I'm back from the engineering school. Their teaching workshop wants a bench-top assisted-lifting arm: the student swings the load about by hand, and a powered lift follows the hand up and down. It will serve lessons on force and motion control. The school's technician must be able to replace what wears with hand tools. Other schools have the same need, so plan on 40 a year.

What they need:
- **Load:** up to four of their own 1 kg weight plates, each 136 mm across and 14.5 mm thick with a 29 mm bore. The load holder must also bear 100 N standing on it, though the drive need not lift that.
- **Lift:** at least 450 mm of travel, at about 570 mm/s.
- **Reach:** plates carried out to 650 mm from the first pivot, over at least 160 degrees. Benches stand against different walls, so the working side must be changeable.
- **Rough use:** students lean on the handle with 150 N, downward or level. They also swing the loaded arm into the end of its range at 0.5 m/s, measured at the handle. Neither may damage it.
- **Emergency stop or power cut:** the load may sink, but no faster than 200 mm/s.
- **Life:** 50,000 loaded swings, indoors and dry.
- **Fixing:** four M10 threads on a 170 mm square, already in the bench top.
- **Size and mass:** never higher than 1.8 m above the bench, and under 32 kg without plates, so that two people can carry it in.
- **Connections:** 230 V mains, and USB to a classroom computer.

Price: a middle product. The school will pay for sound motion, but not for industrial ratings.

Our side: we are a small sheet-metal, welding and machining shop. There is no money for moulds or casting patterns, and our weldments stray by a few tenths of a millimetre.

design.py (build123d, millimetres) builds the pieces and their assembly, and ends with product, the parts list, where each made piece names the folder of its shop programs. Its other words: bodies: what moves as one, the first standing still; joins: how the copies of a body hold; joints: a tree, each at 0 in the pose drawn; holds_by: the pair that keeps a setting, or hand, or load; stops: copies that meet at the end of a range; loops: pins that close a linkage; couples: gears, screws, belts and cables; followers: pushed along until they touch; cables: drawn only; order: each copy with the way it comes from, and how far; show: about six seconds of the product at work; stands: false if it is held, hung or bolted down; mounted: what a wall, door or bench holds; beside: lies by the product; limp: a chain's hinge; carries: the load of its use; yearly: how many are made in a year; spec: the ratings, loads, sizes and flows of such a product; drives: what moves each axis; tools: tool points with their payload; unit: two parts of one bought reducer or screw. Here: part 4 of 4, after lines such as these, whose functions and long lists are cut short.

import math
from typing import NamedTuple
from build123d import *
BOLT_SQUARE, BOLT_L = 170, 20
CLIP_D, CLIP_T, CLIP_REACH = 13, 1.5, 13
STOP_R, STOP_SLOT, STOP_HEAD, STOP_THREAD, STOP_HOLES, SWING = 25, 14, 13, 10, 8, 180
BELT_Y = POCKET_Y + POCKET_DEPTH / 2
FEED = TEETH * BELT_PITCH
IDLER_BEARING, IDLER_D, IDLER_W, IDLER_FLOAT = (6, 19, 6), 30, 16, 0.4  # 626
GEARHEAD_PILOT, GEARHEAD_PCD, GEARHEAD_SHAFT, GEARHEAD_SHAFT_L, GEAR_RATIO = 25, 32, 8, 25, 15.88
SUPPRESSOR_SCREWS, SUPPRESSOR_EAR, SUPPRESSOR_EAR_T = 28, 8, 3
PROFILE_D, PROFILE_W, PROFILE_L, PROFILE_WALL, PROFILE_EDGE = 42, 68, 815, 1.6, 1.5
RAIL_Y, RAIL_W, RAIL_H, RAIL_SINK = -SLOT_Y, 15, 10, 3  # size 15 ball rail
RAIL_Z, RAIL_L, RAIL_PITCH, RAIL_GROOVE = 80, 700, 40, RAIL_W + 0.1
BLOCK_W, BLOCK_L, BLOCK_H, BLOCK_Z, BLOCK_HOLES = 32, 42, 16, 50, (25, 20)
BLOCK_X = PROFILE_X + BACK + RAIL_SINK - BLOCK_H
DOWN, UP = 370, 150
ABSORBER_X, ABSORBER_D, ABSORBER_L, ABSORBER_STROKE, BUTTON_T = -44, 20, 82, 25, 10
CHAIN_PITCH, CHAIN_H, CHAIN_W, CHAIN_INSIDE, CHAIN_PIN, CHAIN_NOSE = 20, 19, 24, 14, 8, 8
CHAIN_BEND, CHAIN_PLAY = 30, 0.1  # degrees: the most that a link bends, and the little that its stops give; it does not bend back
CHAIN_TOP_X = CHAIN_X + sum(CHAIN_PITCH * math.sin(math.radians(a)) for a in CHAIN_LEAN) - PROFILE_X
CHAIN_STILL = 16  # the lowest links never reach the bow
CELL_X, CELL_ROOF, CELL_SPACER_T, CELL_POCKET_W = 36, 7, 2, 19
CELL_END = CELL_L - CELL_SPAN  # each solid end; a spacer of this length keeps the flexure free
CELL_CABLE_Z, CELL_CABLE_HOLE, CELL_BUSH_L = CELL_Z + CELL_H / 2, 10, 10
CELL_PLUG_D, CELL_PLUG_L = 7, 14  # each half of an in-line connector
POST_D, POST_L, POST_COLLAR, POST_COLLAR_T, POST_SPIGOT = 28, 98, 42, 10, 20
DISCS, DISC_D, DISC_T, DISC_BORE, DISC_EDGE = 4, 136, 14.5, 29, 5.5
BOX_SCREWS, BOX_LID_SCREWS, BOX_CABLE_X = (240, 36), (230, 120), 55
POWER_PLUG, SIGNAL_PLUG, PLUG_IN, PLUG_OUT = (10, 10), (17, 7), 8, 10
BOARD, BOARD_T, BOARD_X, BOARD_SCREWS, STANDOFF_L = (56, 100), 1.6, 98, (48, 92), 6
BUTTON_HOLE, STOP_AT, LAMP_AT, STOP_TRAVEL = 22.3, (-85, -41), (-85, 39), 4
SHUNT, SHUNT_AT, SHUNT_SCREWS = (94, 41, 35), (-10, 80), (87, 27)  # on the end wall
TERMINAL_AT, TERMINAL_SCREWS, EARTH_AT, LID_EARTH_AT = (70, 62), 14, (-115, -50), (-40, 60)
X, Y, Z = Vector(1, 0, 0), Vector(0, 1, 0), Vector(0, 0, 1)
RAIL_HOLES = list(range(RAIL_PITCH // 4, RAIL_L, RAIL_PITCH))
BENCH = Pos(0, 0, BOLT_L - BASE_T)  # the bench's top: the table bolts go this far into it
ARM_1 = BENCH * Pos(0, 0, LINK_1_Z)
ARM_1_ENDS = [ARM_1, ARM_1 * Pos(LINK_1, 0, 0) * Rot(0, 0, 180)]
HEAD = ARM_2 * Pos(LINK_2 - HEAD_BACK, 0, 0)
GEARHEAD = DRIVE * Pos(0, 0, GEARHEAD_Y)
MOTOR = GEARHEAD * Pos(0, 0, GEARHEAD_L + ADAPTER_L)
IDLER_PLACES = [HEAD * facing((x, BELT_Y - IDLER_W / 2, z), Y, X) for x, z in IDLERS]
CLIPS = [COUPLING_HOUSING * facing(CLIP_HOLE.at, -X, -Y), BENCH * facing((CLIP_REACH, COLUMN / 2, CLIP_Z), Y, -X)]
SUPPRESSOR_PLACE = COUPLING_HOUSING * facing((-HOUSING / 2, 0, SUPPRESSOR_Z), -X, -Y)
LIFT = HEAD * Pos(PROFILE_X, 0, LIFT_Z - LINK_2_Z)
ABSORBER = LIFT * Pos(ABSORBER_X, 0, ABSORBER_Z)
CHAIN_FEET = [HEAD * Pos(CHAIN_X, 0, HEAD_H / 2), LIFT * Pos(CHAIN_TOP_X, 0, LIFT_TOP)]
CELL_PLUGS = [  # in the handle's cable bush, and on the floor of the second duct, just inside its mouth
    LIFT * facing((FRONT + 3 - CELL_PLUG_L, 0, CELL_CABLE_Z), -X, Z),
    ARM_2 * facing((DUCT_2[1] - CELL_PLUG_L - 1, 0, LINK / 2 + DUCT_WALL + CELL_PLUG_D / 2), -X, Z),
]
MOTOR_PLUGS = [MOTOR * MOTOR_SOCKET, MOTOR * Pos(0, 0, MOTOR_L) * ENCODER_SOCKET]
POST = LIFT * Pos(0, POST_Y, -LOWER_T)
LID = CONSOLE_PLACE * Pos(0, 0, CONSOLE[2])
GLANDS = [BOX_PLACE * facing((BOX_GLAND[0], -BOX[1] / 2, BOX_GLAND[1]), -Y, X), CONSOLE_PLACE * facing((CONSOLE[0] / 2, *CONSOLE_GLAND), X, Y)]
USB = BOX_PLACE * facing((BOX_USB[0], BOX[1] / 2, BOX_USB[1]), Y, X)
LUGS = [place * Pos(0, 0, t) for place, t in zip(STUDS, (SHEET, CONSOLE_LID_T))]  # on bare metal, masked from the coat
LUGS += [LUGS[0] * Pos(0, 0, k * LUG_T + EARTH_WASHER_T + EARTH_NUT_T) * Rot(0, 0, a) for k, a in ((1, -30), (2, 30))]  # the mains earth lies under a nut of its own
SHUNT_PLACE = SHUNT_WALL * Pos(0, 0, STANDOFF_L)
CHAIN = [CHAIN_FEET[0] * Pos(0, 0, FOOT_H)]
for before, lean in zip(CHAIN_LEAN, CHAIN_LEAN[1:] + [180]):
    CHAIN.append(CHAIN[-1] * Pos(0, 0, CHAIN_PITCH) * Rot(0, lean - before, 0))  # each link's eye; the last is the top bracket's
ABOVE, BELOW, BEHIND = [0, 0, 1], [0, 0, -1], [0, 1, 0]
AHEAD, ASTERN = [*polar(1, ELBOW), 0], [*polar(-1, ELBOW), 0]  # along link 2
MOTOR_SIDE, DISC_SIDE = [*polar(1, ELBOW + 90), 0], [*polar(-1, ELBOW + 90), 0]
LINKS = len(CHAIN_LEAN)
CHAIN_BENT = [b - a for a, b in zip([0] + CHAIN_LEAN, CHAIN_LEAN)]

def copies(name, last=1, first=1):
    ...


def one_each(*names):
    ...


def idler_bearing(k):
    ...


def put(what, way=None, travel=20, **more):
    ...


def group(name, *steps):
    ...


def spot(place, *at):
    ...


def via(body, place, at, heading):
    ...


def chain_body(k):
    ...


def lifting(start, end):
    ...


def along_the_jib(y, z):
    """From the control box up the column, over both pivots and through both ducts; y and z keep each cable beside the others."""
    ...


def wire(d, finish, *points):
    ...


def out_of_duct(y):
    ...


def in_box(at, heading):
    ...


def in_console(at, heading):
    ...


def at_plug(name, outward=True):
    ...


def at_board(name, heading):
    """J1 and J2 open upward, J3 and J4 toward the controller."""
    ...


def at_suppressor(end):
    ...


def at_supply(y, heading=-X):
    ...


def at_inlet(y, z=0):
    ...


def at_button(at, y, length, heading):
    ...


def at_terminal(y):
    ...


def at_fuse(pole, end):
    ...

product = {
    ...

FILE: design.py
    "joints": [
        {"name": "shoulder", "type": "hinge", "on": "frame", "moves": "link 1", "at": spot(ARM_1), "axis": ABOVE, "range": [-SWING, 0]},
        {"name": "elbow", "type": "hinge", "on": "link 1", "moves": "link 2", "at": spot(ARM_1_ENDS[1]), "axis": ABOVE, "range": [0, SWING]},
        {"name": "lift", "type": "slide", "on": "link 2", "moves": "lift", "at": spot(HEAD, BLOCK_X + BLOCK_H - RAIL_H / 2, RAIL_Y, 0), "axis": ABOVE, "range": [-DOWN, UP]},
        {"name": "pulley", "type": "hinge", "on": "link 2", "moves": "pulley", "at": spot(HEAD, 0, BELT_Y, 0), "axis": MOTOR_SIDE},
        {"name": "rotor", "type": "hinge", "on": "link 2", "moves": "rotor", "at": spot(MOTOR), "axis": MOTOR_SIDE},
        *[{"name": f"idler {k}", "type": "hinge", "on": "link 2", "moves": f"idler {k}", "at": spot(place, 0, 0, IDLER_W / 2), "axis": MOTOR_SIDE} for k, place in enumerate(IDLER_PLACES, 1)],
        {"name": "absorber", "type": "slide", "on": "lift", "moves": "plunger", "at": spot(ABSORBER), "axis": ABOVE, "range": [0, ABSORBER_STROKE]},
        {"name": "stop button", "type": "slide", "on": "frame", "moves": "mushroom", "at": spot(LID, *STOP_AT, 10), "axis": ABOVE, "range": [-STOP_TRAVEL, 0], "holds_by": ["Mushroom-1", "Stop switch-1"]},
        *[{"name": chain_body(k), "type": "hinge", "on": chain_body(k - 1), "moves": chain_body(k), "at": spot(CHAIN[k]), "axis": MOTOR_SIDE, "range": [-CHAIN_BENT[k] - CHAIN_PLAY, CHAIN_BEND - CHAIN_BENT[k] + CHAIN_PLAY], "limp": True} for k in range(LINKS)],
    ],
    "loops": [{"between": [chain_body(LINKS - 1), "lift"], "at": spot(CHAIN[-1]), "axis": MOTOR_SIDE}],
    "stops": [
        *[{"joint": "shoulder", "at": a, "between": [pad, "Stop screw-1"]} for a, pad in zip((0, -SWING), copies("Stop buffer", 2))],
        *[{"joint": "elbow", "at": a, "between": [pad, "Stop screw-2"]} for a, pad in zip((0, SWING), copies("Stop buffer", 4, 3))],
        {"joint": "lift", "at": UP, "between": ["Buffer-1", "Head housing-1"]},
        {"joint": "lift", "at": -DOWN, "between": ["Absorber plunger-1", "Head housing-1"]},
    ],
    "couples": [
        {"follows": "pulley", "drive": "lift", "ratio": 360 / FEED, "between": ["Pulley-1", "Belt-1"], "belt": "Belt loop-1"},
        {"follows": "rotor", "drive": "pulley", "ratio": GEAR_RATIO, "between": ["Motor rotor-1", "Gearhead output-1"], "unit": True},
        *[{"follows": f"idler {k}", "drive": "lift", "between": [f"Idler-{k}", "Belt-1"], "friction": True} for k in (1, 2)],
    ],
    "followers": [{"joint": "absorber", "between": ["Absorber plunger-1", "Head housing-1"], "toward": -1}],
    # The controller gives the motor 5 A, and 10 A for under a second, at up to 5,000 rpm. Shoulder and elbow are swung by hand.
    "drives": [{"joint": "lift", "by": ["Motor case-1", "Motor rotor-1"], "rated": 102, "peak": 204, "speed": 570, "brake": False}],
    "tools": [{"on": "Post-1", "at": spot(POST, 0, 0, POST_COLLAR_T + DISCS * DISC_T / 2), "payload_kg": DISCS}],
    "carries": [{"on": ["Post-1"], "newtons": 100}],
    # Rails: 230 V mains, 1.5 A, from the inlet through its fuse and switch to the power supply; earth on a stud in box and lid.
    # 24 V drive, 5 A and 10 at its peak, from the 13.3 A supply through a T6.3 A fuse and the terminal block to the controller, which keeps its count through a stop.
    # The shunt regulator, on the terminal block, burns the 40 W that a sinking load gives back, and holds that rail to 27 V.
    # 24 V stop line, 60 mA, through an F0.5 A fuse and the stop button to the lamp, and by the third core of the console's cable to the conditioner board.
    # 5 V, 60 mA, from the controller to the encoder. 5 V, 15 mA, from the conditioner's regulator to the cell's bridge.
    # Motor: the controller's bridge, 2 x 1 mm2 screened, through the board's 16 A relay, which may make 30 A, and the suppressor beside the motor, whose case takes the screen.
    # Encoder: its line receivers, 10 cores. Load cell: 4 screened cores to the conditioner,
    # whose 2.5 V, plus or minus 1 V, go to analogue input 1. The same lead carries the controller's enable input and its ready output.
    # The relay's coil lies between stop line and ready output. The stop button, a power cut, a trip, a pulled lead or a broken cell wire drops it:
    # it parts the motor from the bridge and shorts it through 0.5 ohm, so that the full load sinks to the absorber at 98 mm/s at most.
    # The drive starts again only when the operator enables it. It is zeroed on the bottom stop, and the controller's limits keep it off absorber and buffer.
    # Gearmotor, lift axis and handle each unplug. The board's four JST plugs and the mains cord are left out
    "cables": [
        wire(5, "light grey plastic", at_plug("motor"), at_board("J3", X)),
        wire(5, "light grey plastic", at_board("J4", -X), *along_the_jib(-4.5, -4), out_of_duct(-6.5),
             via("link 2", HEAD, (-64, 24, 40), (0.2, 1, -0.3)), via("link 2", CLIPS[0], (CLIP_REACH + 2.4, 0, CLIP_D / 2), Y), at_suppressor(-1)),
        wire(5, "light grey plastic", at_suppressor(1), via("link 2", MOTOR_PLUGS[0], (PLUG_OUT, 0, 0), -X)),
        wire(4.5, "light grey plastic", at_plug("encoder"), in_box((BOX_CABLE_X - 15, 2, 18), X), *along_the_jib(4.5, -4), out_of_duct(6.5),
             via("link 2", HEAD, (-59, 39, 29), (0.9, 0.7, -1)), via("link 2", CLIPS[0], (CLIP_REACH - 2.6, 0, CLIP_D / 2), Y), via("link 2", SUPPRESSOR_PLACE, (-SUPPRESSOR_SCREWS / 2, -6, 8), (-0.3, 1, 0)),
             via("link 2", GEARHEAD, (-30, 18, 30), (0.1, 0.1, 1)), via("link 2", MOTOR, (-14, 23, 20), (0.4, 0.15, 1)), via("link 2", MOTOR_PLUGS[1], (PLUG_OUT, 0, 0), -X)),
        wire(3.5, "light grey plastic", at_board("J2", Z), in_box((BOX_CABLE_X + 11, 2, 28), -X), *along_the_jib(0, 4), via("link 2", CELL_PLUGS[1], (0, 0, CELL_PLUG_L), -Z)),
        wire(3.5, "light grey plastic", via("link 2", CELL_PLUGS[1], (0, 0, -CELL_PLUG_L), -Z),
             via("link 2", HEAD, (-66, 0, 68), (0.3, 0, 1)), via("link 2", CHAIN_FEET[0], (-10, 0, 11), (1, 0, 0.5)),
             *[via(chain_body(k), CHAIN[k], (0, 0, CHAIN_PITCH / 2), Z) for k in (0, *range(CHAIN_STILL - 1, LINKS))],
             via("lift", CHAIN_FEET[1], (0, 0, 0), -Z), via("lift", LIFT, (CHAIN_TOP_X, 0, PROFILE_L - 10), -Z), via("lift", LIFT, (-15, 0, CELL_CABLE_Z + 12), -Z),
             via("lift", CELL_PLUGS[0], (0, 0, CELL_PLUG_L), -Z)),
        wire(3.5, "light grey plastic", via("lift", CELL_PLUGS[0], (0, 0, -CELL_PLUG_L), -Z), via("lift", LIFT, (CELL_X - CELL_END / 2, 0, CELL_CABLE_Z), X)),
        wire(3.5, "grey plastic", at_plug("signal"), in_box((BOX_CABLE_X + 7, 29, 27), X), at_board("J1", -Z)),
        wire(1.8, "orange plastic", at_plug("supply"), in_box((-92, -42, 26), -Y), in_box((-74, -54, 28), X), in_box((20, -54, 28), X), in_box((BOX_CABLE_X + 30, -10, 32), Y), at_board("J1", -Z)),
        wire(3.5, "black plastic", at_plug("usb"), in_box((-96, 42, 22), Y), in_box((-78, 58, 24), X), in_box((40, 56, 24), X), in_box((88, 34, 24), (1, -0.3, 0)), via("frame", USB, (0, 0, -18), Z)),
        wire(6, "grey plastic", in_console((TERMINAL_AT[0] + 12, TERMINAL_AT[1], STANDOFF_L + 8), X), via("frame", GLANDS[1], (0, 0, -8), Z), via("frame", GLANDS[1], (0, 0, 22), Z),
             *[via("frame", BENCH, at, heading) for at, heading in (((-48, 295, 12), (0, -1, -0.4)), ((-62, 215, 3.2), (-0.3, -1, 0)), ((-100, 130, 14), (-0.5, -1, 0.5)), ((-126, 68, 88), (0, -0.4, 1)))],
             via("frame", GLANDS[0], (0, 0, 22), -Z), via("frame", GLANDS[0], (0, 0, -14), -Z), at_plug("supply", False)),
        wire(2.4, "brown plastic", at_inlet(-20, 6), at_supply(40, X)),
        wire(2.4, "blue plastic", at_inlet(-20, -6), at_supply(30, X)),
        wire(2.4, "green plastic", at_inlet(15), in_console((-100, 30, 40), -Y), in_console((-112, 0, 30), (-0.2, -1, -0.5)), via("frame", LUGS[0], (16, 0, 2), -X)),
        wire(2.4, "green plastic", via("frame", LUGS[2], (16, 0, 2), X), in_console((-100, -12, 11), (0.2, 1, 0)), at_supply(20, X)),
        wire(2.4, "green plastic", via("frame", LUGS[3], (16, 0, 2), X), in_console((-128, -14, 50), Z), in_console((-80, 66, 85), X), via("frame", LUGS[1], (16, 0, 2), -X)),
        wire(2.8, "red plastic", at_supply(-35), in_console((-99, -48, 30), Z), in_console((-78, -10, 44), (0.2, 1, 0)), in_console((-70, 42, 36), (0, 1, -0.8)), at_fuse(-1, -1)),
        wire(2.8, "red plastic", at_fuse(-1, 1), at_terminal(-8)),

        wire(1.8, "orange plastic", at_supply(-45), in_console((-102, -58, 32), Z), in_console((-84, -10, 48), (0.2, 1, 0)), in_console((-76, 52, 36), (0, 1, -0.8)), at_fuse(1, -1)),
        wire(1.8, "orange plastic", at_fuse(1, 1), in_console((6, 64, 36), Z), in_console((-50, -20, 68), (-1, -1, 0.2)), at_button(STOP_AT, -5, 45, Z)),
        wire(1.8, "orange plastic", at_button(STOP_AT, 5, 45, -Z), in_console((-30, 20, 56), (1, 1, 0)), in_console((30, 60, 24), (1, 0, -0.4)), at_terminal(0)),
        wire(2.8, "black plastic", at_supply(-20), in_console((-99, -30, 30), Z), in_console((-60, 10, 42), (1, 1, 0)), in_console((24, 68, 24), (1, 0, -0.4)), at_terminal(8)),
        *[wire(2.8, colour, in_console((TERMINAL_AT[0] + 12, TERMINAL_AT[1] + 8 * s, STANDOFF_L + 8), X), in_console((102, TERMINAL_AT[1] + 8 * s, 45), Z), via("frame", SHUNT_PLACE, (SHUNT[0] / 2 - 8, -5 * s, 12), -X))
          for s, colour in ((-1, "red plastic"), (1, "black plastic"))],
        wire(1.8, "orange plastic", at_button(LAMP_AT, -5, 40, -Z), in_console((20, 54, 40), (1, 0, -0.5)), at_terminal(0)),
        wire(1.8, "black plastic", at_button(LAMP_AT, 5, 40, -Z), in_console((20, 72, 40), (1, 0, -0.5)), at_terminal(8)),
    ],
    "order": [
        group("cap", put("Column cap-1"), put("Pin socket-1", BELOW), put("Socket brace-1", BELOW)),
        group("column", put("Base plate-1"), put("Column tube-1", ABOVE), put(copies("Gusset", 3), ABOVE), put("@cap", ABOVE, 60)),
        put("@column"), put(copies("Table bolt", 4), ABOVE, 25), put("Shoulder pin-1", ABOVE, 60), put(["Stop screw-1", "Thrust washer-1"], ABOVE, 100), put("Column grommet-1", BEHIND),
        put("Cable clip-2", BEHIND), put("Clip screw-2", BEHIND),

        group("first weldment", put("First link tube-1"), put(copies("Tube end plate", 2), ABOVE, 60), put(copies("Top lug", 2), ABOVE), put(copies("Stop lug", 2), BELOW), put("First duct-1", ABOVE)),
        group("link 1", put("@first weldment"), put(copies("Stop buffer", 4), BELOW), put("Bush-1", path=[[0, 0, 12], [-60, 0, 0]]), put("Bush-2", path=[[0, 0, 12], [60, 0, 0]]), put(copies("Bush", 4, 3), ABOVE)),
        put("@link 1", ABOVE, 100), put("Pivot washer-1", ABOVE, 25), put("Lock nut-1", ABOVE, 25),
        group("second weldment", put("Second link tube-1"), put("Tube end plate-3", ABOVE, 60), put(["Hanger lug-1", "Second duct-1"], ABOVE), put("Bottom lug-1", BELOW), put("Head plate-1", AHEAD)),
        group("link 2", put("@second weldment"), put("Elbow pin-1", ABOVE, 70), put("Elbow washer-1", BELOW), put("Elbow screw-1", BELOW, 25), put(["Stop screw-2", "Thrust washer-2"], ABOVE, 100)),
        put("@link 2", BELOW, 100), put("Pivot washer-2", ABOVE, 25), put("Lock nut-2", ABOVE, 25),

        group("shaft", put("Pulley shaft-1"), put(one_each("Shaft bearing inner ring", "Shaft bearing outer ring"), DISC_SIDE), put("Key-1", AHEAD), put("Pulley-1", MOTOR_SIDE, 100),
              put(["Shaft bearing inner ring-2", "Shaft bearing outer ring-2"], MOTOR_SIDE, 100), put("Hub key-1", AHEAD)),
        *[group(f"idler {k}", put(f"Idler-{k}"), put(idler_bearing(2 * k - 1), DISC_SIDE), put(idler_bearing(2 * k), MOTOR_SIDE)) for k in (1, 2)],
        group("head", put("Head housing-1"), put(copies("Head dowel", 2), ASTERN), put(copies("Idler pin", 2), MOTOR_SIDE, 40), put("@shaft", MOTOR_SIDE, 70), put(copies("Idler spacer", 2), MOTOR_SIDE, 40),
              put("@idler 1", MOTOR_SIDE, 40), put("@idler 2", MOTOR_SIDE, 40), put(copies("Idler spacer", 4, 3), MOTOR_SIDE)),
        group("cover", put("Head cover-1"), put("Coupling housing-1", MOTOR_SIDE), put(copies("Housing screw", 4), DISC_SIDE, 25)),
        group("pulley hub", put("Coupling hub-1"), put("Hub screw-1", BELOW)),
        group("top", put("Top plate-1"), put(one_each("Absorber body", "Absorber plunger"), ABOVE, 110), put("Absorber nut-1", ABOVE, 50)),
        group("axis", put("Profile-1"), put(copies("Rail nut", len(RAIL_HOLES)), BELOW, RAIL_Z + RAIL_L), put("Rail-1", ASTERN), put(copies("Rail screw", len(RAIL_HOLES)), ASTERN), put(copies("Guide block", 2), ABOVE, 560), put(copies("Slot nut", 2), BELOW, 140),
              put("Belt anchor-1", ASTERN), put(copies("Anchor screw", 2), ASTERN), put("Belt tensioner-1", ASTERN), put("Belt-1", ASTERN), put("@head", ASTERN, 30), put(copies("Block screw", 8), ASTERN, 90),
              put("Belt loop-1", in_place="threaded"), put(copies("Clamp plate", 2), ASTERN), put(copies("Clamp screw", 8), ASTERN), put("@cover", MOTOR_SIDE, 80), put(copies("Cover screw", 4), MOTOR_SIDE, 25),
              put("@pulley hub", MOTOR_SIDE, 50), put("Spider-1", MOTOR_SIDE, 40), put("Top cap-1", ABOVE), put("@top", ABOVE, 110), put(copies("Top screw", 4), ABOVE, 50),
              put("Tension nut-1", ASTERN, 4), put("Tension screw-1", ABOVE, 40)),
        put("@axis", AHEAD), put(copies("Head screw", 4), ASTERN, 25),
        group("gearmotor", put(one_each("Gearhead case", "Gearhead output", "Motor adapter", "Motor case", "Motor rotor", "Encoder", "Motor plug", "Encoder plug")), put("Motor flange-1", DISC_SIDE, 40), put(copies("Gearhead screw", 4), DISC_SIDE),
              put("Gearhead hub-1", DISC_SIDE), put("Hub screw-2", AHEAD)),
        put("@gearmotor", MOTOR_SIDE, 40), put(copies("Flange screw", 4), MOTOR_SIDE, 25), put("Motor suppressor-1", ASTERN), put(copies("Suppressor screw", 2), ASTERN), put("Cable clip-1", ASTERN), put("Clip screw-1", ASTERN),
        group("chain", put("Chain head bracket-1"), *[put(name, in_place="opened") for name in (*copies("Chain link", LINKS), "Chain top bracket-1")]),
        put("@chain", ABOVE), put(copies("Chain screw", 4), path=[[0, 0, 35], [60, 0, 0]]), put(["Cell plug-2", "Cell socket-2"], path=[[0, -35, 0], [0, 0, 40]]),

        group("sensor", put("Upper support-1"), put("Overload screw-2", BELOW), put("Sensor spacer-1", BELOW, 30), put("Load cell-1", BELOW, 30), put(copies("Cell screw", 2), ABOVE),
              put("Rear support-1", ASTERN), put([*copies("Upper support screw", 4), "Cable bush-1"], ASTERN), put(one_each("Cell plug", "Cell socket"), ASTERN)),
        put("@sensor", AHEAD, 50), put(copies("Slot screw", 2), AHEAD),
        group("grip", put("Grip-1"), put("Ball bushing-1", BELOW, 35), put("Ball bushing-2", ABOVE, 40), put("Sleeve-1", ABOVE, 140), put("Grip washer-1", ABOVE)),
        group("tongue", put("Sensor tongue-1"), put("Sensor spacer-2", ABOVE)),
        put("@grip", BELOW), put("Guide-1", BELOW, 170), put("@tongue", path=[[0, 8, 0], [0, 0, -20]]), put(copies("Tongue screw", 2), BELOW),
        group("buffer", put("Lower support-1"), put("Buffer post-1", ABOVE), put("Buffer screw-1", BELOW), put("Buffer-1", ABOVE)),
        put("@buffer", BELOW, 120), put([*copies("Lower support screw", 2), "Guide screw-1", "Overload screw-1"], BELOW),
        put("Tool holder-1", BELOW), put(copies("Holder screw", 4), BELOW, 50), put("Post-1", ABOVE, 25), put("Post clamp-1", DISC_SIDE), put(copies("Post screw", 2), DISC_SIDE, 45),

        group("box", put("Control box-1"), put(copies("Standoff", 8), [0, -1, 0]), *[put([f"Clinch nut-{k}", f"Clinch nut-{k + 2}"], path=[[0, -5, 0], [s * 25, 0, 0], [0, 20, 0]]) for k, s in ((1, 1), (2, -1))],
              put("Gland-1", [-1, 0, 0]), put("USB socket-1", [1, 0, 0], 25), *[put(f"Gland nut-{k}", path=[[s * 25, 0, 0], [0, 40, 0]]) for k, s in ((1, 1), (3, -1))]),
        put("@box", BEHIND), put(copies("Lock washer", 4), BEHIND, 50), put(copies("Box screw", 4), BEHIND, 50), put("Box grommet-1", BEHIND, 50), put("Conditioner board-1", BEHIND, 50), put(copies("Board screw", 4), BEHIND, 50),
        put(["Controller-1", *copies("Power plug", 2), *copies("Signal plug", 3)], BEHIND, 50), put(copies("Controller screw", 4), BEHIND, 50), put("Control box lid-1", BEHIND),
        put(copies("Lock washer", 8, 5), BEHIND), put(copies("Lid screw", 4), BEHIND),
        group("lid", put("Console lid-1"), put("Earth stud-2", ABOVE), put("Earth lug-2", BELOW), put("Earth washer-2", BELOW), put("Earth nut-2", BELOW), put(one_each("Stop switch", "Mushroom"), ABOVE, 50), put("Lamp-1", ABOVE, 50), put(copies("Button nut", 2), BELOW, 50)),
        group("console", put("Console box-1"), put([*copies("Standoff", 12, 9), "Earth stud-1", *copies("Foot", 4)], BELOW), *[put([f"Clinch nut-{k}", f"Clinch nut-{k + 2}"], path=[[0, 0, -5], [0, s * 25, 0], [0, 0, 20]]) for k, s in ((5, 1), (6, -1))],
              put(copies("Standoff", 16, 13), [1, 0, 0]), *[put(name, ABOVE, 150) for name in (*one_each("Earth lug", "Earth washer", "Earth nut"), "Earth lug-3", "Earth lug-4", "Earth washer-3", "Earth nut-3")],
              put("Gland-2", [1, 0, 0]), put("Gland nut-2", [-1, 0, 0], 10), put(one_each("Mains inlet", "Rocker"), [-1, 0, 0], 35), put(one_each("Terminal block", "Fuse holder"), ABOVE, 150),
              put([*copies("Terminal screw", 4), *one_each("Drive fuse", "Control fuse")], ABOVE, 150),
              put("Power supply-1", ABOVE, 150), put(copies("Supply washer", 4), BELOW), put(copies("Supply screw", 4), BELOW), put("Shunt regulator-1", ABOVE, 100), put(copies("Shunt screw", 4), path=[[-45, 0, 0], [0, 0, 90]]),
              put("@lid", ABOVE, 50), put(copies("Lid screw", 8, 5), ABOVE)),
        put("@console", ABOVE),
        *[put(disc_name, ABOVE, POST_L + 10) for disc_name in copies("Disc", DISCS)],
    ],
    "show": [
        *lifting(0, -9), *lifting(-9, 3),
        {"move": {"shoulder": -120, "elbow": 135}, "seconds": 1.4},
        *lifting(3, -7), *lifting(-7, 0),
        {"move": {"shoulder": 0, "elbow": 0}, "seconds": 1.1},
    ],
    "stands": False,
    "mounted": ["Base plate-1", *copies("Table bolt", 4)],  # into a tapped bench; a wooden one takes longer bolts with nuts
    "beside": ["Console box-1", *copies("Foot", 4)],
    "spec": {
        "grams": 28000, "volts": 230, "watts": 150,
        "mates": [["Base plate-1", f"holes {BOLT_SQUARE}"]],
        "loads": [{"on": "Grip-1", "newtons": 150, "way": way} for way in (AHEAD, BELOW)],  # a hand's full force; over 27 N up or down, the overload screws carry it
    },
}
